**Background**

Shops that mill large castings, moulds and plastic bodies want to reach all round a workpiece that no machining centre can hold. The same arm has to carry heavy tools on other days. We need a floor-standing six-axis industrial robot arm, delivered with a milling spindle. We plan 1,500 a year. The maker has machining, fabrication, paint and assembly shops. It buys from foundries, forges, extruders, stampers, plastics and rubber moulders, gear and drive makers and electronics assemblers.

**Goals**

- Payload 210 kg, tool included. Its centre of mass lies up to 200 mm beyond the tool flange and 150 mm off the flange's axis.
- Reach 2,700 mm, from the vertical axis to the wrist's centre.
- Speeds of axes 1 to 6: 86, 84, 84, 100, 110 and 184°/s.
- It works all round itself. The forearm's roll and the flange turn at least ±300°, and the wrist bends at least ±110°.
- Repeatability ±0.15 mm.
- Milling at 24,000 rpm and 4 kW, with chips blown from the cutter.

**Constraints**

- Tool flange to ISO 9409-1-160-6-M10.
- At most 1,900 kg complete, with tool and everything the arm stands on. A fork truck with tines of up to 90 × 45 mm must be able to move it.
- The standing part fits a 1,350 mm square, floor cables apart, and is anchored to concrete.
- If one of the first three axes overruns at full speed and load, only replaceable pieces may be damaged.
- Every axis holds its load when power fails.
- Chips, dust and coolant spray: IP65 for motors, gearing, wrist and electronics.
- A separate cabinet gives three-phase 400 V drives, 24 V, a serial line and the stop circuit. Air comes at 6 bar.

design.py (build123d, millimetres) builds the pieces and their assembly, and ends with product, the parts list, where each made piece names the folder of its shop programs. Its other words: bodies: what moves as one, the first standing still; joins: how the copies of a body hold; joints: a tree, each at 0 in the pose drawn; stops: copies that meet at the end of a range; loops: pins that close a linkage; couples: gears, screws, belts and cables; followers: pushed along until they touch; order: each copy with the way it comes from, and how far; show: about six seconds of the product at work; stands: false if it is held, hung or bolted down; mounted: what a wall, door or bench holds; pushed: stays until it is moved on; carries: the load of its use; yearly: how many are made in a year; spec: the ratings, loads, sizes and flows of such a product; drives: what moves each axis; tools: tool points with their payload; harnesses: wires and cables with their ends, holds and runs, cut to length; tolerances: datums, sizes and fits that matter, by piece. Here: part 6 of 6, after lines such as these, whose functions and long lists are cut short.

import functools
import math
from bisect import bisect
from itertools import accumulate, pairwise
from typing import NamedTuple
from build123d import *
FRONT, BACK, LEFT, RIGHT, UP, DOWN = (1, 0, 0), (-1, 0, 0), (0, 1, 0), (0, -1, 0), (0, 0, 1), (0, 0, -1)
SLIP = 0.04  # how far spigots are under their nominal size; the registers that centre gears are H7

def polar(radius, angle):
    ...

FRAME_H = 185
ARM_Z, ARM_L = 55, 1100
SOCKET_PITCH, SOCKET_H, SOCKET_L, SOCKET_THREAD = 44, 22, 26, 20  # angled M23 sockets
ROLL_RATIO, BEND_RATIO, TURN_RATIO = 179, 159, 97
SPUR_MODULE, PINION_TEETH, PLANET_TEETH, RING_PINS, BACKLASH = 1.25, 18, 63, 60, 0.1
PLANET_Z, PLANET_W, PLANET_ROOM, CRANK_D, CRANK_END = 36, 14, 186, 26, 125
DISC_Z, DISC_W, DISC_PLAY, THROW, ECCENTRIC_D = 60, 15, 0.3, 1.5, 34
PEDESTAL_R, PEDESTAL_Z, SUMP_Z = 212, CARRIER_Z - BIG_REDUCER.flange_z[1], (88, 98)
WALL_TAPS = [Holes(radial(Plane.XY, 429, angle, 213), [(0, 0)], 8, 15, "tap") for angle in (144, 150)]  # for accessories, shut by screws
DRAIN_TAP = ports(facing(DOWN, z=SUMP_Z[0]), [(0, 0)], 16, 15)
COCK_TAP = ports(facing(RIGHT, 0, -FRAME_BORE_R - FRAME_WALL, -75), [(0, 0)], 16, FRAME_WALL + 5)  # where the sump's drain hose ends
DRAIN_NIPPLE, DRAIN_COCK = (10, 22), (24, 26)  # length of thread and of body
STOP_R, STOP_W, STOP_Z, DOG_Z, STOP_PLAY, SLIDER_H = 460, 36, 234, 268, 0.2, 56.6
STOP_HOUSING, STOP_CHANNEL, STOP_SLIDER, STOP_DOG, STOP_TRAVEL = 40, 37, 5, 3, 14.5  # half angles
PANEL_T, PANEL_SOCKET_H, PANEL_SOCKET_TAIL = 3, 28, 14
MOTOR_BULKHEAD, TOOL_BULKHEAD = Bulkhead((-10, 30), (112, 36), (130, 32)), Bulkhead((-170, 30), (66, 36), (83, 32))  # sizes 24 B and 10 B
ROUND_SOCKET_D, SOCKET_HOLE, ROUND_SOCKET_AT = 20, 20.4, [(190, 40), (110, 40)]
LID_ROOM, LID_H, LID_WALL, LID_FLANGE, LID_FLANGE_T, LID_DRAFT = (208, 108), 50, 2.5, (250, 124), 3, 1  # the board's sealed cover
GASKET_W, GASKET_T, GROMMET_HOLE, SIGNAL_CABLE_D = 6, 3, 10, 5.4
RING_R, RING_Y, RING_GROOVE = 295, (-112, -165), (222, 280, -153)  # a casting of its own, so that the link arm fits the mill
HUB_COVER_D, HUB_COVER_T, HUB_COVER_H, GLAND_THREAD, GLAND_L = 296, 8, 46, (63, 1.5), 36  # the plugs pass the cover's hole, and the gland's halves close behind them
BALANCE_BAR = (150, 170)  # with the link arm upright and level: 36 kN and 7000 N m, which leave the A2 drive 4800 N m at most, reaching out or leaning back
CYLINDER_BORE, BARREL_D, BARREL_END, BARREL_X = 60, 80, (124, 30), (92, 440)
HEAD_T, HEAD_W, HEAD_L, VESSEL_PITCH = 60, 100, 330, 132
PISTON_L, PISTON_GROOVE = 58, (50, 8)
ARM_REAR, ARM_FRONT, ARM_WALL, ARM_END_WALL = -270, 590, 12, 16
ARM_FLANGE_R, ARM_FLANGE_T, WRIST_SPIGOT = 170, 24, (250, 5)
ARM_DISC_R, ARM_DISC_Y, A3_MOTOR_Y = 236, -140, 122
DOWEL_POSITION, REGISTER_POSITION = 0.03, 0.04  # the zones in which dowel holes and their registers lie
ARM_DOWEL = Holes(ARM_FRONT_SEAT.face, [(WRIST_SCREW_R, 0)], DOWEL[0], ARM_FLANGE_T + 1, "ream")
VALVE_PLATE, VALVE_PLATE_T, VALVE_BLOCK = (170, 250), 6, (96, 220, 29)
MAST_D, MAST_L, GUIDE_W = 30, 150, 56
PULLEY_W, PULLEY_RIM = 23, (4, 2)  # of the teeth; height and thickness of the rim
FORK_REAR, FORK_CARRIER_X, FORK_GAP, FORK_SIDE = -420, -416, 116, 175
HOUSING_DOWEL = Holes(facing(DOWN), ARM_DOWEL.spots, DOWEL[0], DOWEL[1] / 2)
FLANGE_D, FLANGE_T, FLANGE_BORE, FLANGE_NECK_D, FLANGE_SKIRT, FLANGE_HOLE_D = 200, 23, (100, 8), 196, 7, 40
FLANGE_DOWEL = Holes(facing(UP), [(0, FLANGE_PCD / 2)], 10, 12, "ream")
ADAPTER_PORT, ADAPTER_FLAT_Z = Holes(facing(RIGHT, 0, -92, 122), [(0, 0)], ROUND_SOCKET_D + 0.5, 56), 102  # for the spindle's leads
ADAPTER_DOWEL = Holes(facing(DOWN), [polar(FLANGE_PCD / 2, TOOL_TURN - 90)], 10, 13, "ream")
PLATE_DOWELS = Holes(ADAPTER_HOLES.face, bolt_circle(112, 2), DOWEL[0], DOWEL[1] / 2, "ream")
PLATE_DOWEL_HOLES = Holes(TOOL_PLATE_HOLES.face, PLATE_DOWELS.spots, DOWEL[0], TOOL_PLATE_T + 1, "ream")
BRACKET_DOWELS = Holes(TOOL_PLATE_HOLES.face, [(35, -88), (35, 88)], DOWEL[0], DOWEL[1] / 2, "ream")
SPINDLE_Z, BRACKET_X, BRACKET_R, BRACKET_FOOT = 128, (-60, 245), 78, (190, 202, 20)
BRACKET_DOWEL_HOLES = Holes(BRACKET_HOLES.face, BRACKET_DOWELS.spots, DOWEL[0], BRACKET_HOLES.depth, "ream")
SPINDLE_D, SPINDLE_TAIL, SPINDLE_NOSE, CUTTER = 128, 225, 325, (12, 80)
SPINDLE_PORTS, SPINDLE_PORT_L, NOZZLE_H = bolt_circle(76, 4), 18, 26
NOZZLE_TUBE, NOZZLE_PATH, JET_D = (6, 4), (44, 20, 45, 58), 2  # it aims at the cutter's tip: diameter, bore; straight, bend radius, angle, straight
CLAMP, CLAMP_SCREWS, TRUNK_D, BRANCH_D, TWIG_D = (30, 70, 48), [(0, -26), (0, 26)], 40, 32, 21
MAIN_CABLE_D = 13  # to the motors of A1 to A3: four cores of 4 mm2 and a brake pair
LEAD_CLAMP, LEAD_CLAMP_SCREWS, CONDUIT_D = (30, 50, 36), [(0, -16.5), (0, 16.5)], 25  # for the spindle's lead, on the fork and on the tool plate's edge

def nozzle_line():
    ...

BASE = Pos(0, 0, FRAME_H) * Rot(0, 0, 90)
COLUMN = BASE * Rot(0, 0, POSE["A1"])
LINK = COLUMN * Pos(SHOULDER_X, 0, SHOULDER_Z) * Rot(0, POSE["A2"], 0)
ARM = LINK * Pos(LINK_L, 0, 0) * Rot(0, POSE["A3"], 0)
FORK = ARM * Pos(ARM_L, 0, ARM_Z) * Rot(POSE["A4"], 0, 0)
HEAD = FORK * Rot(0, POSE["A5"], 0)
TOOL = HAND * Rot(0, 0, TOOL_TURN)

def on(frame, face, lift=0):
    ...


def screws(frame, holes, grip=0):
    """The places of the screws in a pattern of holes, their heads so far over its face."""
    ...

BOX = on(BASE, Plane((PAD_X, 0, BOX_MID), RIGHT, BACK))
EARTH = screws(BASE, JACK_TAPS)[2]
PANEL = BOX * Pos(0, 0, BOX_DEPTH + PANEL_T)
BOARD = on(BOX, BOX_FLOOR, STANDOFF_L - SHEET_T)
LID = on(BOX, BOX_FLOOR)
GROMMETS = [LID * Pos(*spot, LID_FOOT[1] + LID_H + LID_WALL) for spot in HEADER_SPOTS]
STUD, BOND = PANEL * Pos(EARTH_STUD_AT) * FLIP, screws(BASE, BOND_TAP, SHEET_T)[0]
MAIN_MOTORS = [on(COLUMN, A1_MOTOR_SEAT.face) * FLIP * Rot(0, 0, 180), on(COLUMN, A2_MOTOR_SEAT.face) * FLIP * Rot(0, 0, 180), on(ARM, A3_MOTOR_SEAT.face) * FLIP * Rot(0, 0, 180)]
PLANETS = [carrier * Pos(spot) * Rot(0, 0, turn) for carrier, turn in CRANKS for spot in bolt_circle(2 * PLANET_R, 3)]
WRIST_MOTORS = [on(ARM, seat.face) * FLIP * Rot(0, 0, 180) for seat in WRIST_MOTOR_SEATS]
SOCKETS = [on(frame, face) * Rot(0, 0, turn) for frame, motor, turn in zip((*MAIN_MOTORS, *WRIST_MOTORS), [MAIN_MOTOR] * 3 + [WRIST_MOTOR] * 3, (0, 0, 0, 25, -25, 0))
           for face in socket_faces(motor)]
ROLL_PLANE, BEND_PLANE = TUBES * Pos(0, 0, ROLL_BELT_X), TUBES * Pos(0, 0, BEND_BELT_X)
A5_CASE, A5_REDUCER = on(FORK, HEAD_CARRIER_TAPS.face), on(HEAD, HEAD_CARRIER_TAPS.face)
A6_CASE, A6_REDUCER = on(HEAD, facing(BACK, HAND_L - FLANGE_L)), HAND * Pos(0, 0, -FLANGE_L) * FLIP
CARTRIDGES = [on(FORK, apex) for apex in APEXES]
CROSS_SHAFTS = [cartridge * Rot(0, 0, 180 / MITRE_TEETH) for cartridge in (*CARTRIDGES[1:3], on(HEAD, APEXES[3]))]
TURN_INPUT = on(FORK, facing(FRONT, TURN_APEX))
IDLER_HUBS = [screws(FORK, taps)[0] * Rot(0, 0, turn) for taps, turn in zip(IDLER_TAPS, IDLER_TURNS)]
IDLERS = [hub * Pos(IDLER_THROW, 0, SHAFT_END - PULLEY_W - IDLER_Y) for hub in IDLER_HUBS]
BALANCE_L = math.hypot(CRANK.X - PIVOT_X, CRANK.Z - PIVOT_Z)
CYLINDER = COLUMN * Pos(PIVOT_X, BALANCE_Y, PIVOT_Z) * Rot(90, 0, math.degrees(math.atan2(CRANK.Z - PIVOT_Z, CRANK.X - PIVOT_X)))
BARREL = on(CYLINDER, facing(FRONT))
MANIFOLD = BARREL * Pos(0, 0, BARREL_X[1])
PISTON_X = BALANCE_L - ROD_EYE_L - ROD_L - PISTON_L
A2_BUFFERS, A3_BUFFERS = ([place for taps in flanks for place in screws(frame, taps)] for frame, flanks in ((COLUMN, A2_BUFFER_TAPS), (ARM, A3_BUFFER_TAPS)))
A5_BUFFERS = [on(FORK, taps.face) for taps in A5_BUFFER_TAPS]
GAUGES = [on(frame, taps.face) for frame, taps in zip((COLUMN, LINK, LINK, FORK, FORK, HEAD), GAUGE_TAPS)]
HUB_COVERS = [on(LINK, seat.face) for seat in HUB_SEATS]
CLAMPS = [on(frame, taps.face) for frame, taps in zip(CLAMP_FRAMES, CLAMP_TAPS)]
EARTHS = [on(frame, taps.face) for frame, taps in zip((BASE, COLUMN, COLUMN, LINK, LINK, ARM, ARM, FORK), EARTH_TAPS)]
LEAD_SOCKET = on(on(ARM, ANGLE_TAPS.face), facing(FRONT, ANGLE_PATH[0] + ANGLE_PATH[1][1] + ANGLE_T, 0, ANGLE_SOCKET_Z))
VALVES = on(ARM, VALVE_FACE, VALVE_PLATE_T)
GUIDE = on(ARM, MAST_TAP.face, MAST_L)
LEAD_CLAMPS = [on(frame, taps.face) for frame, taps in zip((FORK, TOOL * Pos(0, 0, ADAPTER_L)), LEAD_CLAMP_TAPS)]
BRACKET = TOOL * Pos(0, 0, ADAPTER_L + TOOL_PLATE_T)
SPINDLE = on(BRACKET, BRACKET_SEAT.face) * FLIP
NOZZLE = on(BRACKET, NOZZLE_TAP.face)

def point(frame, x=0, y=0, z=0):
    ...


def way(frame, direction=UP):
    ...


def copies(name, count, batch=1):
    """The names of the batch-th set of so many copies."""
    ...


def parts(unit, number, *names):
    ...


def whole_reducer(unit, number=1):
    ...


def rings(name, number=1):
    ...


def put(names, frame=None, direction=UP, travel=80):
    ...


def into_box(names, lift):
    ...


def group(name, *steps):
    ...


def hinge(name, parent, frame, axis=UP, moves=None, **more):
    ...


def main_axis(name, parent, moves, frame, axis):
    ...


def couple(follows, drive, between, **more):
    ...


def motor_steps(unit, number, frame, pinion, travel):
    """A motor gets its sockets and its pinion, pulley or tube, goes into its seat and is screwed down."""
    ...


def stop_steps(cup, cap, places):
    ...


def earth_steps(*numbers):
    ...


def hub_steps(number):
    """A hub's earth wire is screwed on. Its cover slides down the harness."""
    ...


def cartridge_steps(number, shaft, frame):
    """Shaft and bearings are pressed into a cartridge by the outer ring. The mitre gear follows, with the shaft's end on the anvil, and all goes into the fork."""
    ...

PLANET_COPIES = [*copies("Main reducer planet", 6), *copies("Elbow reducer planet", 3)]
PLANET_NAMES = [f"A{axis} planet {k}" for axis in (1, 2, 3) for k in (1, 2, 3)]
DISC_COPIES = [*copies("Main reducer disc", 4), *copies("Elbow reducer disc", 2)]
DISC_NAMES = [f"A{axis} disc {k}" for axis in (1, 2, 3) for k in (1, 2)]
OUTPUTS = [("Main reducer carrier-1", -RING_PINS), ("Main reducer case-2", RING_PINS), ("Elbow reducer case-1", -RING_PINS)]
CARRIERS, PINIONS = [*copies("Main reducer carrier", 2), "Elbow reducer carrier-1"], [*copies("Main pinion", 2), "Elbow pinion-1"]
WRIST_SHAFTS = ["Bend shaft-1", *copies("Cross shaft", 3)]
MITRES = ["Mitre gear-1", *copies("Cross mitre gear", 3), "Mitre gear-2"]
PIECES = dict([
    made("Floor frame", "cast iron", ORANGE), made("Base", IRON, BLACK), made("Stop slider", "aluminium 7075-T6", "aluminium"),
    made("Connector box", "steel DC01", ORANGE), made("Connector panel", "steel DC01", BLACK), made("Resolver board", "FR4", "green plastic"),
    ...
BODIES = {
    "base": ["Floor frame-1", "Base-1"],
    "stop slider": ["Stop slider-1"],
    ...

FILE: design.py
PRESSED = [
    ("Base dowel-1", "Floor frame-1"), ("Flat-sided dowel-1", "Floor frame-1"), ("Ring dowel-1", "Link arm-1"), ("Sight plug-1", "Arm housing-1"),
    *zip(copies("Buffer", 2), copies("Crush cup", 2)), *zip(copies("Elbow buffer", 4), copies("Elbow crush cup", 4)),
    *zip(copies("Diamond dowel", 3), ("Wrist housing-1", "Adapter-1", "Tool plate-1")), ("Flange dowel-1", "Tool flange-1"),
    *zip(copies("Carrier cap", 2), ("Turn reducer carrier-1", "Bend reducer carrier-1")),
    *((name, "Connector box-1") for name in (*copies("Clinch nut", 4), *copies("Cover nut", 4), *copies("Standoff", 6))), ("Earth stud-1", "Connector panel-1"), ("Boss cap-1", "Column-1"),
    *((pinion, f"Main motor rotor-{k}") for k, pinion in enumerate(PINIONS, 1)), *((f"Motor pulley-{k}", f"Wrist motor rotor-{k}") for k in (1, 2)),
    ("Turn tube-1", "Wrist motor rotor-3"), ("Tail bearing outer-1", "Bend shaft-1"), ("Rod wiper-1", "Cylinder head-1"),
    *zip(copies("Tool dowel", 2), ("Adapter-1", "Tool plate-1")), *zip(copies("Eye seal", 4), ["Cylinder foot-1"] * 2 + ["Rod eye-1"] * 2),
    *zip(copies("Shaft seal", 4), copies("Cartridge", 4)), ("Inner seal-1", "Bend shaft-1"), ("Head seal-1", "Swing head-1"),
    ("Cutter-1", "Spindle rotor-1"),  # the spindle's collet grips it
    *((name, "Arm housing-1") for name in copies("Blanking plug", 12) + copies("Vent filter", 4)), *((name, "Fork-1") for name in copies("Blanking plug", 4, 4)),
    ("Pivot pin-1", "Column-1"), ("Pivot pin-2", "Link arm-1"), ("Eye bearing outer-1", "Cylinder foot-1"), ("Eye bearing outer-2", "Rod eye-1"),
    ("Rod bush-1", "Cylinder head-1"), ("Rod seal-1", "Cylinder head-1"), ("Pinion seal-1", "Arm housing-1"),
    ("Roll pulley-1", "Roll journal-1"), ("Roll bearing inner-1", "Roll journal-1"), ("Roll bearing outer-1", "Arm housing-1"),
    ("Bend pulley-1", "Bend journal-1"), ("Bend bearing inner-1", "Bend journal-1"), ("Bend bearing outer-1", "Roll pulley-1"),
    *zip(MITRES, [*WRIST_SHAFTS, "Turn reducer input-1"]), ("Turn mitre gear-1", "Turn shaft-1"),
    *((f"Wrist pulley-{k}", shaft) for k, shaft in enumerate([*WRIST_SHAFTS[1:], "Bend reducer input-1"], 1)),
    *((f"Shaft bearing inner-{k + 1}", WRIST_SHAFTS[k // 2]) for k in range(8)), *((f"Shaft bearing outer-{k + 1}", f"Cartridge-{k // 2 + 1}") for k in range(8)),
    ("Nose bearing inner-1", "Turn shaft-1"), ("Nose bearing outer-1", "Fork-1"), ("Head bearing outer-1", "Swing head-1"),
]
# Retaining compound holds the rings that the turn shaft and the last cartridge slide into; gasket, sealer and rating plates stick by themselves
BONDED = [("Tail bearing inner-1", "Turn shaft-1"), ("Head bearing inner-1", "Cartridge-4"),
          *((name, "Connector box-1") for name in ("Cover gasket-1", "Rating plate-1", *copies("Seam bead", 4))), ("Rating plate-2", "Column-1")]
WELDED = [parts(name, 1, end, "tube") for end, names in (("journal", ("Roll", "Bend")), ("coupling", ("Roll", "Bend", "Turn"))) for name in names]

JOINTS = [
    main_axis("A1", "base", "column", COLUMN * Pos(0, 0, PEDESTAL_Z + 40), UP),
    main_axis("A2", "column", "link arm", LINK * Pos(0, RING_Y[0], 0), LEFT),
    main_axis("A3", "link arm", "forearm", ARM * Pos(0, ARM_DISC_Y, 0), LEFT),
    main_axis("A4", "forearm", "fork", FORK * Pos(FORK_REAR - 40, 0, 0), FRONT),
    main_axis("A5", "fork", "swing head", HEAD, LEFT),
    main_axis("A6", "swing head", "flange", TOOL * Pos(0, 0, -70), UP),
    hinge("spindle", "flange", SPINDLE),
    hinge("stop slider", "base", BASE * Pos(0, 0, DOG_Z), range=[-STOP_TRAVEL, STOP_TRAVEL]),
    hinge("cylinder", "column", CYLINDER),
    {"name": "piston", "type": "slide", "on": "cylinder", "moves": "piston", "at": point(MANIFOLD), "axis": way(BARREL), "range": [BARREL_X[0] - PISTON_X, BARREL_X[1] - PISTON_L - PISTON_X]},
    *(hinge(name, "column" if k < 6 else "link arm", frame * Pos(0, 0, CRANK_END - 20)) for k, (name, frame) in enumerate(zip(PLANET_NAMES, PLANETS))),
    *(hinge(name, PLANET_NAMES[k // 2 * 3], PLANETS[k // 2 * 3] * Pos(THROW * (-1) ** k, 0, DISC_Z + (k % 2 + 0.5) * DISC_W)) for k, name in enumerate(DISC_NAMES)),
    hinge("A1 rotor", "column", MAIN_MOTORS[0]), hinge("A2 rotor", "column", MAIN_MOTORS[1]), hinge("A3 rotor", "forearm", MAIN_MOTORS[2], DOWN),
    hinge("A4 rotor", "forearm", WRIST_MOTORS[0]), hinge("roll tube", "forearm", ROLL_PLANE),
    # The bend tube and the A6 rotor run in bearings of both forearm and fork; their turns are counted from the fork
    hinge("A5 rotor", "forearm", WRIST_MOTORS[1]), hinge("bend tube", "fork", CARTRIDGES[0] * Pos(0, 0, 100), DOWN),
    hinge("bend cross shaft", "fork", CARTRIDGES[1] * Pos(0, 0, 100)), hinge("bend input", "swing head", A5_CASE * Pos(0, 0, 40)),
    hinge("A6 rotor", "fork", TURN_INPUT * Pos(0, 0, 64)), hinge("turn cross shaft", "fork", CARTRIDGES[2] * Pos(0, 0, 100)),
    hinge("turn axle", "swing head", CARTRIDGES[3] * Pos(0, 0, 100)), hinge("turn input", "swing head", A6_CASE * Pos(0, 0, 40), DOWN),
    *(hinge(name, "fork", idler * Pos(0, 0, PULLEY_W / 2)) for name, idler in zip(("bend idler", "turn idler"), IDLERS)),
]

COUPLES = [
    *(couple(name, name[:2], [copy, OUTPUTS[k // 2][0]], ratio=OUTPUTS[k // 2][1], unit=True) for k, (name, copy) in enumerate(zip(DISC_NAMES, DISC_COPIES))),
    *(couple(name, DISC_NAMES[k // 3 * 2], [copy, DISC_COPIES[k // 3 * 2]], ratio=-1, unit=True) for k, (name, copy) in enumerate(zip(PLANET_NAMES, PLANET_COPIES))),
    # The A3 motor stands on the reducer's case, which adds one turn to its 210
    *(couple(f"A{k + 1} rotor", PLANET_NAMES[3 * k], [PINIONS[k], PLANET_COPIES[3 * k]], ratio=-PLANET_TEETH / PINION_TEETH - (k == 2) / RING_PINS) for k in range(3)),
    couple("roll tube", "A4", parts("Roll reducer", 1, "input", "carrier"), ratio=-ROLL_RATIO, unit=True),
    couple("A4 rotor", "roll tube", ["Motor pulley-1", "Roll pulley-1"], belt="Arm belt-1"),
    couple("bend input", "A5", parts("Bend reducer", 1, "input", "carrier"), ratio=-BEND_RATIO, unit=True),
    couple("bend cross shaft", "bend input", ["Wrist pulley-1", "Wrist pulley-4"], belt="Bend belt-1"),
    couple("bend tube", "bend cross shaft", MITRES[:2], ratio=1),
    couple("A5 rotor", "bend tube", ["Motor pulley-2", "Bend pulley-1"], belt="Arm belt-2"),
    couple("turn input", "A6", parts("Turn reducer", 1, "input", "carrier"), ratio=-TURN_RATIO, unit=True),
    couple("turn axle", "turn input", MITRES[3:], ratio=-1),
    couple("turn cross shaft", "turn axle", ["Wrist pulley-2", "Wrist pulley-3"], belt="Turn belt-1"),
    couple("A6 rotor", "turn cross shaft", ["Turn mitre gear-1", MITRES[2]], ratio=-1),
    couple("bend idler", "bend cross shaft", ["Idler roller-1", "Wrist pulley-1"], belt="Bend belt-1", crossed=True),
    couple("turn idler", "turn cross shaft", ["Idler roller-2", "Wrist pulley-2"], belt="Turn belt-1", crossed=True),
]

ORDER = [
    put("Floor frame-1"), put("Drain coupling-1", BASE, RIGHT, 240), put(["Base dowel-1", "Flat-sided dowel-1"], BASE),
    group("base", put("Base-1"), put("Drain nipple-1", BASE, DOWN, 120)), put("@base", BASE), put(copies("Base bolt", 8), BASE, UP, 320),
    put(whole_reducer("Main reducer"), BASE, UP, 220), put(copies("Base case screw", 16), BASE, UP, 200),
    put("Earth washer-1", BASE, UP, 320), put("Earth screw-1", BASE, UP, 320),
    put(["Stop slider-1", *copies("Crush tube", 2)], BASE), put(copies("Crush tube screw", 2), BASE),
    *(put(name, on(BASE, taps.face), UP, 120) for name, taps in zip(copies("Wall screw", 2), WALL_TAPS)),
    group("box", put("Connector box-1"), {"put": copies("Seam bead", 4), "in_place": "poured"}, put("Rating plate-1", BOX, BACK),
          put(copies("Clinch nut", 4), BOX, DOWN, 170), put([*copies("Standoff", 6), *copies("Cover nut", 4)], BOARD, DOWN),
          into_box(["Cover gasket-1"], 12), into_box(["Resolver board-1"], 10), into_box(copies("Board screw", 6), 40)),
    put("@box", BOX, UP, 200), put(copies("Box screw", 4), BOX, UP, 200),
    # The harness is laid in the open base. Its free end is threaded on through each link and cover as that goes on, and only then clamped and plugged beyond it
    put("Trunk clamp-1", BASE, UP, 300), put(copies("Clamp screw", 2), BASE, UP, 300), *earth_steps(1),
    group("board cover", put("Board cover-1"), put(copies("Grommet", 7), LID)), into_box(["@board cover"], 30), into_box(copies("Board cover screw", 4), 60),
    put("Bond washer-1", BOX, UP, 200), put("Bond screw-1", BOX, UP, 200),
    group("column", put("Column-1"), put([*copies("Eye bolt", 2), "Gauge cartridge-1"], COLUMN), put("Oil plug-1", COLUMN, UP, 760),
          put(["Boss cap-1", "Rating plate-2", "Oil plug-2", "Oil plug-3"], COLUMN, LEFT, 500), put("Pivot pin-1", COLUMN, RIGHT), put(copies("Pin screw", 6), COLUMN, RIGHT),
          *stop_steps("Crush cup", "Buffer", A2_BUFFERS)),
    put("@column", COLUMN), put(copies("Main carrier screw", 12), COLUMN, UP, 820),
    # The second clamp goes in through the column's slot, and is screwed from above
    group("hanger", put("Trunk clamp-2"), put("Clamp plate-1", COLUMN, DOWN)),
    *({"put": names, "path": [[0, 0, lift], [134 * v for v in way(COLUMN, (-85, -104, 0))], [0, 0, 420]]} for names, lift in ((["@hanger"], -2), (copies("Hanger screw", 2), 90))),
    *earth_steps(2, 3), *motor_steps("Main motor", 1, MAIN_MOTORS[0], PINIONS[0], 840), put(copies("Branch clamp", 2), COLUMN), put(copies("Clamp screw", 6)[2:], COLUMN),
    group("link arm", put("Link arm-1"), put(["Pivot pin-2", *copies("Oil plug", 2, 3)], LINK, RIGHT, 120), put(copies("Pin screw", 6, 2), LINK, RIGHT),
          put("Ring dowel-1", LINK, LEFT), put("Stop ring-1", LINK, LEFT), put("Gauge cartridge-2", GAUGES[1], UP, 200), put("Gauge cartridge-3", GAUGES[2], UP, 200),
          put(whole_reducer("Main reducer", 2), LINK, LEFT, 120), put(copies("Shoulder case screw", 16), LINK, LEFT, 180)),
    put("@link arm", LINK, RIGHT, 480), put(copies("Main carrier screw", 12, 2), COLUMN, LEFT, 560), *motor_steps("Main motor", 2, MAIN_MOTORS[1], PINIONS[1], 580),
    *hub_steps(1),
    group("piston", put("Piston rod-1"), put("Piston-1", BARREL, DOWN), put("Piston seal-1", BARREL, DOWN)),
    group("manifold", put("Cylinder head-1"), put("Rod seal-1", BARREL, DOWN), put("Rod bush-1", BARREL, DOWN), put("Rod wiper-1", BARREL),
          put("Pressure gauge-1", BARREL, LEFT), put("Oil plug-4", BARREL, BACK), put("Oil plug-11", BARREL, FRONT), put(copies("Fill coupling", 2), BARREL)),
    group("counterbalance", put("Barrel-1"), put("Barrel O-ring-1", BARREL), put("@manifold", BARREL), put(copies("Head screw", 4), BARREL, UP, 120),
          put("@piston", BARREL, DOWN, 520), put("Rod eye-1", BARREL), put(copies("Accumulator", 2), BARREL, DOWN, 400), put("Cylinder foot-1", BARREL, DOWN),
          put(copies("Foot screw", 4), BARREL, DOWN, 180), put(rings("Eye", 1), CYLINDER), put(rings("Eye", 2), CYLINDER),
          put(["Eye seal-1", "Eye seal-3"], CYLINDER), put(["Eye seal-2", "Eye seal-4"], CYLINDER, DOWN), put(copies("Grease nipple", 2), CYLINDER, LEFT),
          put("Guard strap-1", BARREL, FRONT), put(copies("Strap screw", 2), BARREL, FRONT)),
    put("@counterbalance", COLUMN, RIGHT, 220), put(copies("Keeper", 2), COLUMN, RIGHT), put(copies("Keeper screw", 2), COLUMN, RIGHT),
    group("bend tube", put("Bend tube-1"), put("Bend journal-1", ARM, BACK), put("Bend coupling-1", ARM, FRONT), put(rings("Bend"), ARM, BACK)),
    group("tubes", put("Roll tube-1"), put("Roll journal-1", ARM, BACK), put("Roll coupling-1", ARM, FRONT),
          put(rings("Roll"), ARM, BACK), put("Tube key-1", ARM, LEFT), put("Retainer-1", ARM, BACK), put("Roll pulley-1", ARM, BACK),
          put("@bend tube", ARM, BACK, 860), put("Circlip-1", ARM, BACK), put("Tube key-2", ARM, LEFT), put("Bend pulley-1", ARM, BACK)),
    group("forearm", put("Arm housing-1"), put("Pinion seal-1", ARM, RIGHT, 120), put(whole_reducer("Elbow reducer"), ARM, RIGHT, 120),
          put(copies("Elbow case screw", 16), ARM, RIGHT, 140), *stop_steps("Elbow crush cup", "Elbow buffer", A3_BUFFERS), put("Sight plug-1", ARM, LEFT),
          put(copies("Blanking plug", 6), ARM, LEFT), put(copies("Blanking plug", 6, 2), ARM, RIGHT), put(copies("Vent filter", 4), ARM, BACK),
          put("@tubes", ARM, BACK, 900), put(copies("Retainer screw", 4), ARM, BACK, 120)),
    put("@forearm", ARM, LEFT, 120), put(copies("Elbow carrier screw", 24), ARM, RIGHT, 160), *hub_steps(2),
    *(step for k, clamp in ((4, "Branch clamp-3"), (5, "Arm clamp-1")) for step in (put(clamp, CLAMPS[k]), put(copies("Clamp screw", 2, k), CLAMPS[k]))), *earth_steps(6),
    group("lead socket", put("Socket angle-1"), put("Lead socket-1", ARM, FRONT), put("Socket nut-3", ARM, BACK)), put("@lead socket", ARM), put(copies("Angle screw", 2), ARM, UP, 100),
    *motor_steps("Main motor", 3, MAIN_MOTORS[2], PINIONS[2], 360),
    {"put": copies("Arm belt", 2), "in_place": "threaded"},
    *motor_steps("Wrist motor", 1, WRIST_MOTORS[0], "Motor pulley-1", 260), *motor_steps("Wrist motor", 2, WRIST_MOTORS[1], "Motor pulley-2", 260),
    group("turn tube", put("Turn tube-1"), put("Turn coupling-1", ARM, FRONT)), *motor_steps("Wrist motor", 3, WRIST_MOTORS[2], "@turn tube", 1000),
    group("turn shaft", put("Turn shaft-1"), put("Shaft key-8", FORK, LEFT), put("Turn mitre gear-1", FORK, FRONT), put(rings("Nose"), FORK, FRONT)),
    group("turn reducer", put(whole_reducer("Turn reducer")), put("Gear shim-1", HEAD, BACK), put("Gear key-1", HEAD, LEFT), put(MITRES[4], HEAD, BACK), put("Carrier cap-1", HEAD, FRONT)),
    group("swing head", put("Swing head-1"), put("Head seal-1", HEAD, RIGHT), put(rings("Head"), HEAD, RIGHT), put("Gauge cartridge-6", GAUGES[5]),
          put("Oil plug-9", HEAD), put("Oil plug-10", HEAD, DOWN), put("Head O-ring-1", HEAD, FRONT, 120), put("@turn reducer", HEAD, FRONT, 200),
          put(copies("Turn case screw", 12), HEAD, FRONT, 120), put("Tool flange-1", TOOL), put(copies("Flange screw", 8), TOOL)),
    group("bend reducer", put(whole_reducer("Bend reducer")), put("Wrist pulley-4", FORK, LEFT), put("Carrier cap-2", FORK, RIGHT)),
    group("roll reducer", put("Wrist housing-1"), put("Diamond dowel-1", ARM, BACK), put(whole_reducer("Roll reducer"), ARM, BACK, 120),
          put(copies("Roll case screw", 12), ARM, BACK)),
    group("wrist", put("Fork-1"), put(["Gauge cartridge-4", "Oil plug-8"], FORK, DOWN), put("Gauge cartridge-5", GAUGES[4]), put("Oil plug-7", FORK), put("@turn shaft", FORK, BACK, 280),
          put(copies("Blanking plug", 2, 7), FORK, LEFT), put(copies("Blanking plug", 2, 8), FORK, RIGHT),
          *(step for k in (0, 1, 2) for step in cartridge_steps(k + 1, WRIST_SHAFTS[k], [CARTRIDGES[0], *CROSS_SHAFTS][k])),
          *(put(name, place, UP, 40) for name, place in zip(copies("Wrist buffer", 4), A5_BUFFERS)),
          put("@swing head", HEAD, FRONT, 280), put("@bend reducer", FORK, LEFT, 140),
          put([*copies("Bend case screw", 12), *copies("Bend carrier screw", 12)], FORK, LEFT, 140), *cartridge_steps(4, WRIST_SHAFTS[3], CROSS_SHAFTS[2]),
          put("Wrist pulley-1", FORK, LEFT), put(["Wrist pulley-2", "Wrist pulley-3"], FORK, RIGHT), put("Bend belt-1", FORK, LEFT), put("Turn belt-1", FORK, RIGHT),
          put("Belt disc-1", FORK, LEFT), put(copies("Disc screw", 3), FORK, LEFT), put("Belt disc-2", FORK, RIGHT), put(copies("Disc screw", 3, 2), FORK, RIGHT),
          *(put(names, hub) for k, hub in enumerate(IDLER_HUBS, 1)
            for names in (parts("Idler", k, "hub", "roller"), f"Idler screw-{k}", f"Wrist cover-{k}", [*copies("Wrist cover screw", 9, k), f"Cover plug-{k}"])),
          put("@roll reducer", FORK, BACK, 290), put(copies("Roll carrier screw", 12), FORK, BACK, 290)),
    put("@wrist", ARM, FRONT, 200),
    *(put(copies(name, 8, k)[corner::4], ARM, side, 120) for k, side in ((1, BACK), (2, FRONT)) for corner in range(4) for name in ("Wrist washer", "Wrist screw")),
    put("Valve plate-1", VALVES), put(copies("Valve plate screw", 4), VALVES), put("Valve terminal-1", VALVES), put(copies("Valve screw", 4), VALVES),
    put("Hose mast-1", GUIDE), put("Hose guide-1", GUIDE),
    group("panel", put("Connector panel-1"), put(["Power socket-1", "Tool power socket-1", "Data socket-1", "Air coupling-1", "Earth stud-1"], PANEL),
          put([*copies("Socket screw", 8), *copies("Socket nut", 2), "Stud washer-1"], PANEL, DOWN), put("Stud nut-1", PANEL, DOWN)),
    put("@panel", PANEL), put(copies("Panel screw", 4), PANEL),
    put("Cable cover-1", COLUMN, BACK, 160), put(copies("Cable cover screw", 3), COLUMN, BACK),
    put("Hood-1", ARM, BACK, 420), put("Hood sleeve-1", ARM), put("Hood washer-1", ARM), put("Hood screw-1", ARM),
    put(["Hood sleeve-2", "Hood sleeve-3"], ARM, DOWN), put(["Hood washer-2", "Hood washer-3"], ARM, DOWN), put(["Hood screw-2", "Hood screw-3"], ARM, DOWN),
    put("Flange dowel-1", TOOL), put("Adapter-1", TOOL), put(copies("Adapter screw", 6), TOOL, UP, 200), put(["Tool dowel-1", "Diamond dowel-2"], TOOL),
    put("Tool plate-1", TOOL), put([*copies("Tool plate screw", 6), "Tool dowel-2", "Diamond dowel-3"], TOOL),
    put("Spindle bracket-1", TOOL), put(copies("Bracket screw", 4), TOOL, UP, 240), put("Air inlet-1", TOOL),
    put(parts("Spindle", 1, "stator", "cap", "rotor"), TOOL, BACK, 480), put(copies("Spindle screw", 6), TOOL, BACK, 280),
    *(put(names, on(TOOL, ADAPTER_PORT.face), UP, 30) for names in ("Tool socket-1", copies("Tool socket screw", 4))), put("Cutter-1", TOOL, FRONT),
    *(put(names, clamp, UP, 50) for k, clamp in enumerate(LEAD_CLAMPS, 1) for names in (f"Lead clamp-{k}", copies("Lead clamp screw", 2, k))), *earth_steps(7, 8),
]

# ---- Wiring. The cabinet, with the fuses, the servo drives and the stop circuit that cuts them and drops the brakes, stands apart. ----
# 400 V, 13.5 A (A1 to A3) and 5.5 A (A4 to A6): six drives > Power socket-1 > one screened cable to each motor
# 24 V, 1 A a brake: the cabinet's brake output > Power socket-1 > two cores of each motor cable
# 24 V, 0.4 A and RS-485: cabinet > Data socket > J7 of the resolver board, which makes 15 V, 5 V and 3.3 V; J1 to J6 > resolvers and temperature sensors
# 400 V, 7.5 A: the spindle's inverter, and 24 V, 0.3 A: the valves' outputs > Tool power socket > valve terminal, and Lead socket > tool lead > Tool socket > spindle
# Earth: cabinet > Earth screw on the base > Bond screw > strap > Earth stud of the panel; base > column > link arm > forearm > fork by a wire across each joint;
# from the earth contact of each heavy-duty insert, by its multiple terminal, a core of its own to the earth contact of each motor and of the spindle
# Air, 6 bar: Air coupling > valve terminal > Tool socket > through the spindle's housing > Air inlet, whose jet blows about 180 Nl/min at the cutter
MOTOR_CORES = [("U", "black"), ("V", "brown"), ("W", "grey"), ("PE", "green-yellow"), ("BRAKE+", "red 1 mm2"), ("BRAKE-", "blue 1 mm2")]
MOTOR_PINS, SPINDLE_PINS = (1, 2, 6, "PE", 4, 5), (1, 2, 3, "PE")  # M23 power inserts of 5 and of 3 poles and earth
SPINDLE_CORES = [(f"Spindle {net}", colour, amps) for (net, colour), amps in zip(MOTOR_CORES, (7.5, 7.5, 7.5, 0))]
SIGNAL_COLOURS = ["white", "brown", "green", "yellow", "grey", "pink", "blue", "red"]


def plugged(copy, by, frame, spot=(0, 0, 0), out=UP, **more):
    return {"on": copy, "by": by, "at": point(frame, *spot), "out": way(frame, out), **more}


def behind_panel(socket, by, spot, **more):
    return plugged("Connector panel-1", by, PANEL, (*spot, -PANEL_SOCKET_TAIL), DOWN, drawn=socket, fitted_in_place=True, **more)


def breakout(frame, spot, along):
    return {"at": point(frame, *spot), "along": way(frame, along)}


def held(copy, frame, spot=(0, 0, CLAMP[2] / 2), along=FRONT):
    return {"by": copy, **breakout(frame, spot, along)}


def led(frame, *spots):
    return [point(frame, *spot) for spot in spots]


def sleeved(*via):
    return {"via": list(via), "cover": "sleeve"}


def in_conduit(*via):
    return {"via": list(via), "cover": "conduit 19"}


def hose(start, finish, d, colour):
    return {"kind": f"PU hose {d}x{d - 2} {colour}", "d": d, "colour": colour, "from": start, "to": finish}


def cable(kind, start, finish, cores, first=range(1, 9), second=range(1, 9)):
    """first and second: the pins that its cores take at its two ends."""
    return {"kind": kind, "from": start, "to": finish, "cores": [[net, str(a), str(b), colour, amps] for (net, colour, amps), a, b in zip(cores, first, second)]}


def motor_cable(axis):
    amps, poles = [13.5 if axis < 4 else 5.5] * 3 + [0, 1, 1], range(5 * axis - 4, 5 * axis + 1)
    cores = [("PE" if net == "PE" else f"A{axis} {net}", colour, a) for (net, colour), a in zip(MOTOR_CORES, amps)]
    line = cable(f"{'4x4+2x1' if axis < 4 else '6x1'} screened robot cable", "drives", f"motor {axis}", cores, [*poles[:3], f"PE{axis}", *poles[3:]], MOTOR_PINS)
    return {**line, "d": MAIN_CABLE_D} if axis < 4 else line


def earth_ring(number, frame, out):
    place = EARTHS[number - 1]
    return {f"earth {number}": {"on": f"Link earth screw-{number}", "by": "ring M6", "at": point(place), "out": way(frame, out), "row": way(place)}}


def earth_wire(number):
    return ["PE", f"earth {number}.1", f"earth {number + 1}.1", "4 mm2 green-yellow flex"]


def resolver_cable(axis):
    """Each winding and the sensor have a pair; the screen ends on pin 9 of the board's plug, which is earthed to the box, and on the shell of the motor's."""
    nets = [*(f"{name}{axis}{pole}" for name in ("EXC", "SIN", "COS") for pole in "+-"), f"TEMP{axis}", "GND"]
    cores = [(net, colour, 0.05) for net, colour in zip(nets, SIGNAL_COLOURS)]
    return {**cable("4x2x0.14 screened twisted-pair robot cable", f"board {axis}", f"resolver {axis}", cores), "d": SIGNAL_CABLE_D}


def valve_port(x, side, z=15, by="fitting"):
    """A port in the valve terminal's upper (-1) or lower (1) end."""
    return plugged("Valve terminal-1", by, VALVES, (x, side * VALVE_BLOCK[1] / 2, z), (0, side, 0))


def spindle_port(number, by="fitting", **more):
    return plugged("Spindle cap-1", by, SPINDLE, (*SPINDLE_PORTS[number], -SPINDLE_TAIL - SPINDLE_PORT_L), DOWN, **more)


def floor_line(name, socket, by, spot, line, length, duct, **more):
    """A line from the panel to the duct in the floor."""
    return {"name": name, "ends": {"robot": plugged(socket, by, PANEL, (*spot, PANEL_SOCKET_H), **more),
                                   "duct": {"by": "open", "at": point(BASE, *duct, 16 - FRAME_H), "out": way(BASE, (2, 0, 1))}},
            "runs": [["robot", length, "duct"]], "cables": [{**line, "from": "robot", "to": "duct"}]}


def spare_line(number, colour, start, finish, spots):
    """A tool hose that this spindle doesn't need: it hangs in a loop, its free end parked in a blind port."""
    ends = {"valve": valve_port(*start), "parked": valve_port(*finish)}
    line = [ends["valve"]["at"], *led(ARM, *spots), ends["parked"]["at"]]
    length = round(1.03 * sum(map(math.dist, line, line[1:])), -1)
    return {"name": f"Tool hose {number}", "ends": ends, "runs": [["valve", length, *line[1:-1], "parked"]], "cables": [hose("valve", "parked", 12, colour)]}


SPARE_LINES = [
    ("blue", (30, -1), (-36, 1), [(420, 175, 290), (500, 205, 260), (600, 215, 130), (622, 220, 40), (582, 220, -60), (495, 215, -135), (385, 200, -122), (338, 175, -55)]),
    ("grey", (42, -1, 22), (-18, 1), [(440, 200, 275), (500, 240, 220), (610, 245, 60), (640, 245, -70), (590, 245, -135), (490, 243, -125), (375, 205, -80)]),
    ("grey", (36, 1), (0, 1), [(440, 190, -70), (545, 190, -105), (585, 180, -165), (500, 180, -222), (390, 180, -228), (328, 180, -175), (352, 173, -85)]),
    ("blue", (18, 1), (-30, 1, 26), [(405, 185, -75), (480, 215, -100), (510, 220, -160), (430, 220, -190), (340, 220, -150), (330, 195, -70)]),
]
A1_LOOP = [(360, 107, 46), (360, 68, 46), (360, 30, 48), (350, 10, 160), (300, 30, 275), (230, 75, 275), (240, 118, 280)]  # radius, angle, height
ROBOT_HARNESS = {
    "name": "Robot", "after": "Box screw-1",
    "ends": {
        "drives": behind_panel("Power socket-1", "heavy-duty 46", MOTOR_BULKHEAD.spot, amps=16),
        "tool": behind_panel("Tool power socket-1", "heavy-duty 18", TOOL_BULKHEAD.spot, amps=16),
        "air": plugged("Air coupling-1", "fitting", PANEL, (*ROUND_SOCKET_AT[1], -PANEL_SOCKET_TAIL), DOWN),
        **{f"board {axis}": {"board": "Resolver board-1", "ref": f"J{axis}", "keyed": "by label", "fitted_in_place": True} for axis in range(1, 7)},
        **{f"{('motor', 'resolver')[k % 2]} {k // 2 + 1}": plugged(f"Motor socket-{k + 1}", f"M23 {6 + 2 * (k % 2)}", socket, (SOCKET_L, 0, SOCKET_H), FRONT, fitted_in_place=True,
                                                                     keyed="by length and label", after=f"{('Main', 'Wrist')[k // 6]} motor screw-{k % 6 // 2 * 4 + 1}") for k, socket in enumerate(SOCKETS)},
        "valves": {**valve_port(-16, -1, by="M12 8"), "fitted_in_place": True}, "valve air": valve_port(12, -1),
        "lead socket": plugged("Socket angle-1", "M23 4", LEAD_SOCKET, (0, 0, -PANEL_SOCKET_TAIL), DOWN, drawn="Lead socket-1", fitted_in_place=True),
        **earth_ring(1, BASE, LEFT), **earth_ring(2, COLUMN, BACK), **earth_ring(3, COLUMN, FRONT), **earth_ring(4, LINK, UP), **earth_ring(5, LINK, DOWN), **earth_ring(6, ARM, FRONT),
    },
    "holds": {
        **{f"grommet {axis}": held(f"Grommet-{axis}", GROMMETS[axis - 1], (0, 0, -LID_WALL / 2), UP) for axis in range(1, 7)},
        "board": breakout(BASE, (-440, -30, 88), FRONT), "window": breakout(BASE, (-355, 80, 76), (1, 4, 0)),
        "floor": held("Trunk clamp-1", CLAMPS[0]), "plate": held("Trunk clamp-2", CLAMPS[1]), "well": breakout(COLUMN, (-345, -50, 352), (0, -2, 1)),
        "drum": breakout(COLUMN, (110, 95, 655), FRONT),
        "rear": held("Branch clamp-1", CLAMPS[2]), "front": held("Branch clamp-2", CLAMPS[3]),
        "shoulder": held("Gland-1", HUB_COVERS[0], (0, 0, HUB_COVER_H + 24), DOWN), "elbow": held("Gland-2", HUB_COVERS[1], (0, 0, HUB_COVER_H + 24), UP),
        "top": held("Branch clamp-3", CLAMPS[4]), "tools": breakout(ARM, (345, 66, 262), (-3, 2, 0)), "flank": breakout(ARM, (30, 150, 160), (-4, 0, -1)),
        "side": held("Arm clamp-1", CLAMPS[5]),
    },
    "runs": [
        *([f"board {axis}", 34, f"grommet {axis}", length, "board"] for axis, length in enumerate((170, 165, 155, 160, 165, 180), 1)),
        sleeved("board", 150, "window"), sleeved("drives", 255, "window"), ["tool", 305, *led(BASE, (-450, 60, 110)), "window"], ["air", 330, "window"], sleeved("window", 180, "floor"),
        sleeved("floor", 1850, *led(BASE, *((*polar(r, angle), z) for r, angle, z in A1_LOOP)), "plate"),
        sleeved("plate", 255, *led(COLUMN, (-335, 70, 292)), "well"),
        ["well", 322, *led(COLUMN, (-250, -70, 385)), "motor 1"], ["well", 320, *led(COLUMN, (-250, -90, 385)), "resolver 1"],
        sleeved("well", 785, *led(COLUMN, (-270, -90, 370), (-200, 40, 370), (-60, 170, 450), (20, 140, 610)), "drum"),
        ["drum", 330, *led(COLUMN, (230, 90, 648), (325, 95, 635)), "motor 2"], ["drum", 275, *led(COLUMN, (230, 100, 650), (295, 115, 640)), "resolver 2"],
        sleeved("well", 390, *led(COLUMN, (-335, -185, 365)), "rear"), sleeved("rear", 370, "front"),
        sleeved("front", 780, *led(COLUMN, (340, -450, 380), (400, -560, 560), (365, -540, 720)), "shoulder"),
        sleeved("shoulder", 1430, *led(LINK, (110, -245, 0), (340, -220, 40), (860, -235, 40), (1130, -268, 0)), "elbow"),
        sleeved("elbow", 1180, *led(ARM, (40, -510, 15), (200, -550, 70), (420, -430, 150), (505, -210, 200)), "top"),
        sleeved("top", 116, "tools"), sleeved("tools", 360, *led(ARM, (200, 135, 225)), "flank"), sleeved("flank", 203, "side"),
        ["flank", 300, "motor 3"], ["flank", 260, "resolver 3"],
        *(["side", length, f"{name} {axis}"] for axis, lengths in ((4, (270, 245)), (5, (300, 345)), (6, (222, 235))) for name, length in zip(("motor", "resolver"), lengths)),
        ["tools", 360, *led(ARM, (260, 120, 310), (300, 150, 365)), "valves"], ["tools", 380, *led(ARM, (265, 120, 305), (330, 150, 350)), "valve air"],
        ["flank", 505, *led(ARM, (-40, 150, 230), (-45, 100, 350), (10, 25, 405)), "lead socket"],
        *([f"earth {k}", 200, hold] for k, hold in enumerate(("window", "well", "front", "shoulder", "elbow"), 1)), ["earth 6", 140, "flank"],
    ],
    "wires": [earth_wire(number) for number in (1, 3, 5)],
    "cables": [*(motor_cable(axis) for axis in range(1, 7)), *(resolver_cable(axis) for axis in range(1, 7)), hose("air", "valve air", 8, "blue"),
               cable("4x1.5 screened robot cable", "tool", "lead socket", SPINDLE_CORES, SPINDLE_PINS, SPINDLE_PINS),
               cable("8x0.14 robot cable", "tool", "valves", [(net, colour, 0.3) for net, colour in zip([*copies("Valve", 6), "Valve 0 V", "Valve FE"], SIGNAL_COLOURS)], range(8, 16))],
}
# The lead that wears fastest is a harness of its own, plugged at both ends and held in split clamps
TOOL_LEAD = {
    "name": "Tool lead",
    "ends": {"arm": plugged("Lead socket-1", "M23 4", LEAD_SOCKET, (0, 0, PANEL_SOCKET_H)), "blow": valve_port(-38, -1),
             "spindle": plugged("Tool socket-1", "M23 4", on(TOOL, ADAPTER_PORT.face, PANEL_SOCKET_H), exit=way(TOOL, BACK), fitted_in_place=True),
             **earth_ring(7, ARM, (2, 1, 0)), **earth_ring(8, FORK, BACK)},
    "holds": {"lead": breakout(ARM, (420, 135, 378), (6, 0, -1)), "guide": held("Hose guide-1", GUIDE, (0, 0, GUIDE_W / 2)),
              "fork": held("Lead clamp-1", LEAD_CLAMPS[0], (0, 0, LEAD_CLAMP[2] / 2)), "tool plate": held("Lead clamp-2", LEAD_CLAMPS[1], (0, 0, LEAD_CLAMP[2] / 2))},
    "runs": [
        ["arm", 235, "lead"], ["blow", 200, *led(ARM, (338, 168, 345)), "lead"], ["earth 7", 260, "lead"], ["lead", 164, "guide"], ["fork", 80, "earth 8"],
        # A loop in stiff corrugated conduit takes the turn of A4. A second takes that of A5 and A6: it is clamped on the side away from the cutter, and no longer than their travel needs
        in_conduit("guide", 1900, *led(FORK, (-420, 120, 330), (-380, -120, 330), (-480, -290, 130), (-400, -330, -60), (-260, -270, 90)), "fork"),
        in_conduit("fork", 1300, *led(FORK, (60, -260, 165), (50, -420, 140), (-80, -420, 130), (-140, -220, 250)), "tool plate"),
        ["tool plate", 485, *led(TOOL, (-215, -70, 270), (-240, -130, 210), (-180, -140, 135)), "spindle"],
    ],
    "wires": [earth_wire(7)],
    "cables": [cable("4x1.5 screened torsion robot cable", "arm", "spindle", SPINDLE_CORES, SPINDLE_PINS, SPINDLE_PINS), hose("blow", "spindle", 6, "blue")],
}
HARNESSES = [
    ROBOT_HARNESS, TOOL_LEAD,
    {"name": "Data", "after": "Box screw-1",
     "ends": {"board": {"board": "Resolver board-1", "ref": "J7", "fitted_in_place": True}, "panel": behind_panel("Data socket-1", "M23 12", ROUND_SOCKET_AT[0])},
     "holds": {"grommet": held("Grommet-7", GROMMETS[6], (0, 0, -LID_WALL / 2), UP)}, "runs": [["board", 34, "grommet", 200, "panel"]],
     "cables": [cable("4x0.25 screened twisted-pair cable", "board", "panel", zip(("+24V", "GND", "DATA_A", "DATA_B"), SIGNAL_COLOURS, (0.4, 0.4, 0.05, 0.05)))]},
    {"name": "Blowing air", "ends": {"cap": spindle_port(1), "inlet": plugged("Air inlet-1", "fitting", NOZZLE, (0, 0, NOZZLE_H))},
     "runs": [["cap", 760, *led(BRACKET, (-335, 0, 200), (-280, 0, 232), (-14, 0, 280), (160, 0, 325), (215, 0, 290)), "inlet"]], "cables": [hose("cap", "inlet", 6, "blue")]},
    {"name": "Spindle", "after": "Spindle stator-1",
     "ends": {"socket": plugged("Tool socket-1", "ferrule", on(TOOL, ADAPTER_PORT.face, -PANEL_SOCKET_TAIL), out=DOWN, pitch=3.4),
              "winding": plugged("Spindle stator-1", "lead", BRACKET, (10, 0, SPINDLE_Z - 54), DOWN)},
     "runs": [sleeved("socket", 250, *led(TOOL, (0, -36, 124), (4, 12, 190)), "winding")], "cables": [hose("socket", "winding", 6, "blue")],
     "wires": [[net, f"socket.{pin}", f"winding.{pin}", f"1.5 mm2 {colour} flex", amps] for pin, (net, colour, amps) in zip(SPINDLE_PINS, SPINDLE_CORES)]},
    *(spare_line(number, *line) for number, line in enumerate(SPARE_LINES, 1)),

    {"name": "Oil drain", "after": "@base", "cables": [hose("sump", "outlet", 12, "black")],
     "ends": {"sump": plugged("Drain nipple-1", "fitting", on(BASE, DRAIN_TAP.face, DRAIN_NIPPLE[1])),
              "outlet": plugged("Drain coupling-1", "fitting", on(BASE, COCK_TAP.face, -DRAIN_COCK[0]), out=DOWN)},
     "runs": [["sump", 490, *led(BASE, (0, -25, -25), (0, -130, -78)), "outlet"]]},
    {"name": "Earth", "wires": [["PE", "base.1", "duct.1", "16 mm2 green-yellow flex"]],
     "ends": {"base": plugged("Earth screw-1", "ring M10", EARTH, out=(-3, -2, 0), row=way(EARTH)),
              "duct": {"by": "open", "at": point(BASE, -890, -220, 16 - FRAME_H), "out": way(BASE, (2, 0, 1))}},
     "runs": [["base", 840, *led(BASE, (-290, -490, 25), (-540, -410, -45)), "duct"]]},
    {"name": "Panel earth", "after": "Box screw-1", "wires": [["PE", "panel.1", "base.1", "6 mm2 green-yellow flex"]], "runs": [["panel", 300, "base"]],
     "ends": {"panel": plugged("Earth stud-1", "ring M6", STUD, (0, 0, PANEL_T), FRONT, row=way(STUD)), "base": plugged("Bond screw-1", "ring M8", BOND, out=(1, -2, 0), row=way(BOND))}},
    floor_line("Motor supply", "Power socket-1", "heavy-duty 46", MOTOR_BULKHEAD.spot, {"kind": "motor supply cable", "d": 28, "amps": 13.5}, 400, (-900, -90), amps=16, exit=DOWN, row=way(BASE, LEFT)),
    floor_line("Tool supply", "Tool power socket-1", "heavy-duty 18", TOOL_BULKHEAD.spot, {"kind": "tool supply cable", "d": 24, "amps": 7.5}, 400, (-920, 130), amps=16, exit=DOWN, row=way(BASE, LEFT)),
    floor_line("Data line", "Data socket-1", "M23 12", ROUND_SOCKET_AT[0], {"kind": "control cable", "d": 12, "amps": 0.4}, 380, (-890, -180)),
    floor_line("Air supply", "Air coupling-1", "fitting", ROUND_SOCKET_AT[1], hose("robot", "duct", 12, "black"), 420, (-890, -140)),
]


def held_close(*dowel_holes, register=None):
    """The positions that a piece's drawing holds close. register: the diameter of its spigot or centring bore, and a point on its axis."""
    features = [{"at": point(place), "size": "H7", "position": DOWEL_POSITION} for holes in dowel_holes for place in screws(Location(), holes, -holes.depth / 2)]
    features += [{"d": register[0], "at": register[1], "position": REGISTER_POSITION}] if register else []
    return {"features": features}


TOLERANCES = {
    "Arm housing": held_close(ARM_DOWEL, register=(WRIST_SPIGOT[0], [ARM_FRONT - 3, 0, ARM_Z])),
    "Wrist housing": held_close(HOUSING_DOWEL, register=(WRIST_SPIGOT[0] - SLIP, [0, 0, -3])),
    "Tool flange": held_close(FLANGE_DOWEL, register=(FLANGE_BORE[0], [0, 0, -3])),
    "Adapter": held_close(ADAPTER_DOWEL, PLATE_DOWELS, register=(FLANGE_BORE[0] - SLIP, [0, 0, -3])),
    "Tool plate": held_close(PLATE_DOWEL_HOLES, BRACKET_DOWELS),
    "Spindle bracket": held_close(BRACKET_DOWEL_HOLES),
}

product = {
    "name": "Six-axis industrial robot, 210 kg, with milling spindle",
    "yearly": 1500,
    "pieces": PIECES,
    "bodies": BODIES,
    "joins": [[*pair, "press"] for pair in PRESSED] + [[*pair, "glue"] for pair in BONDED] + [[*pair, "weld"] for pair in WELDED],  # the keyed hubs are shrunk on warm
    "joints": JOINTS,
    "loops": [{"between": ["piston", "link arm"], "at": point(CYLINDER, BALANCE_L), "axis": way(CYLINDER)}],
    "couples": COUPLES,
    "followers": [{"joint": "stop slider", "between": ["Stop slider-1", "Column-1"], "pushed": True}],
    "stops": [{"joint": "piston", "at": BARREL_X[0] - PISTON_X, "between": ["Piston-1", "Cylinder foot-1"]},
              {"joint": "piston", "at": BARREL_X[1] - PISTON_L - PISTON_X, "between": ["Piston-1", "Cylinder head-1"]}],
    "drives": [  # the motor's torque times the ratio, at 87% in the main axes and about 75% in the wrist; the controller caps the peaks
        {"joint": "A1", "by": parts("Main motor", 1, "stator", "rotor"), "rated": 4900, "peak": 12000, "speed": 86, "brake": True},
        {"joint": "A2", "by": parts("Main motor", 2, "stator", "rotor"), "rated": 4900, "peak": 14500, "speed": 84, "brake": True},  # without the counterbalance
        {"joint": "A3", "by": parts("Main motor", 3, "stator", "rotor"), "rated": 4900, "peak": 12000, "speed": 84, "brake": True},
        {"joint": "A4", "by": parts("Wrist motor", 1, "stator", "rotor"), "rated": 1200, "peak": 3000, "speed": 100, "brake": True},
        {"joint": "A5", "by": parts("Wrist motor", 2, "stator", "rotor"), "rated": 1100, "peak": 2500, "speed": 110, "brake": True, "with": "A4"},
        {"joint": "A6", "by": parts("Wrist motor", 3, "stator", "rotor"), "rated": 650, "peak": 1600, "speed": 184, "brake": True, "with": "A4"},  # with A5 too
        {"joint": "spindle", "by": parts("Spindle", 1, "stator", "rotor"), "rated": 1.6, "peak": 2.4, "speed": 144000},  # 4 kW at 24000 rpm; the inverter gives 150% for a minute
    ],
    "tools": [{"on": "Tool flange-1", "at": point(TOOL), "payload_kg": 210}],
    "harnesses": HARNESSES,
    "order": ORDER,
    "tolerances": TOLERANCES,
    "show": [
        {"move": {"A1": 35, "A2": 55, "A3": -50, "A5": 60, "spindle": 360}, "seconds": 1.5},
        {"move": {"A1": 35, "A2": 75, "A3": -48, "A5": 38, "spindle": 720}, "seconds": 0.8},
        {"move": {"A1": -25, "A2": 75, "A3": -48, "A5": 38, "spindle": 1440}, "seconds": 1.5, "steady": True},
        {"move": {"A1": -25, "A2": 50, "A3": -45, "A4": 60, "A5": 40, "A6": -110, "spindle": 1800}, "seconds": 1.2},
        {"move": {"A1": 0, "A2": 0, "A3": 0, "A4": 0, "A5": 0, "A6": 0}, "seconds": 1.5},
    ],
    "stands": False,
    "mounted": ["Floor frame-1"],
    "carries": [{"on": ["Tool flange-1"], "newtons": 2060}],
    "spec": {
        "grams": 1267000 + 220000 + 45000,  # the robot, and by estimate its floor frame and its tool
        "volts": 400,
        "ip": 65,  # of motors, gearing, wrist and the board's housing; the cable ways are shielded and drained
        "mates": [["Tool flange-1", "PCD 160"]],
        "loads": [{"in": "Barrel-1", "bar": BALANCE_BAR[1]}],
        "flows": [{"of": "oil", "bar": BALANCE_BAR[1], "in": point(MANIFOLD, 0, 23, -10), "out": point(MANIFOLD, VESSEL_PITCH, 0, -60), "bore": 4},
                  {"of": "air", "bar": 6, "in": point(NOZZLE, 0, 0, NOZZLE_H - 2), "out": point(NOZZLE, *(nozzle_line() @ 1 + (nozzle_line() % 1) * 5)), "bore": JET_D}],
    },
}
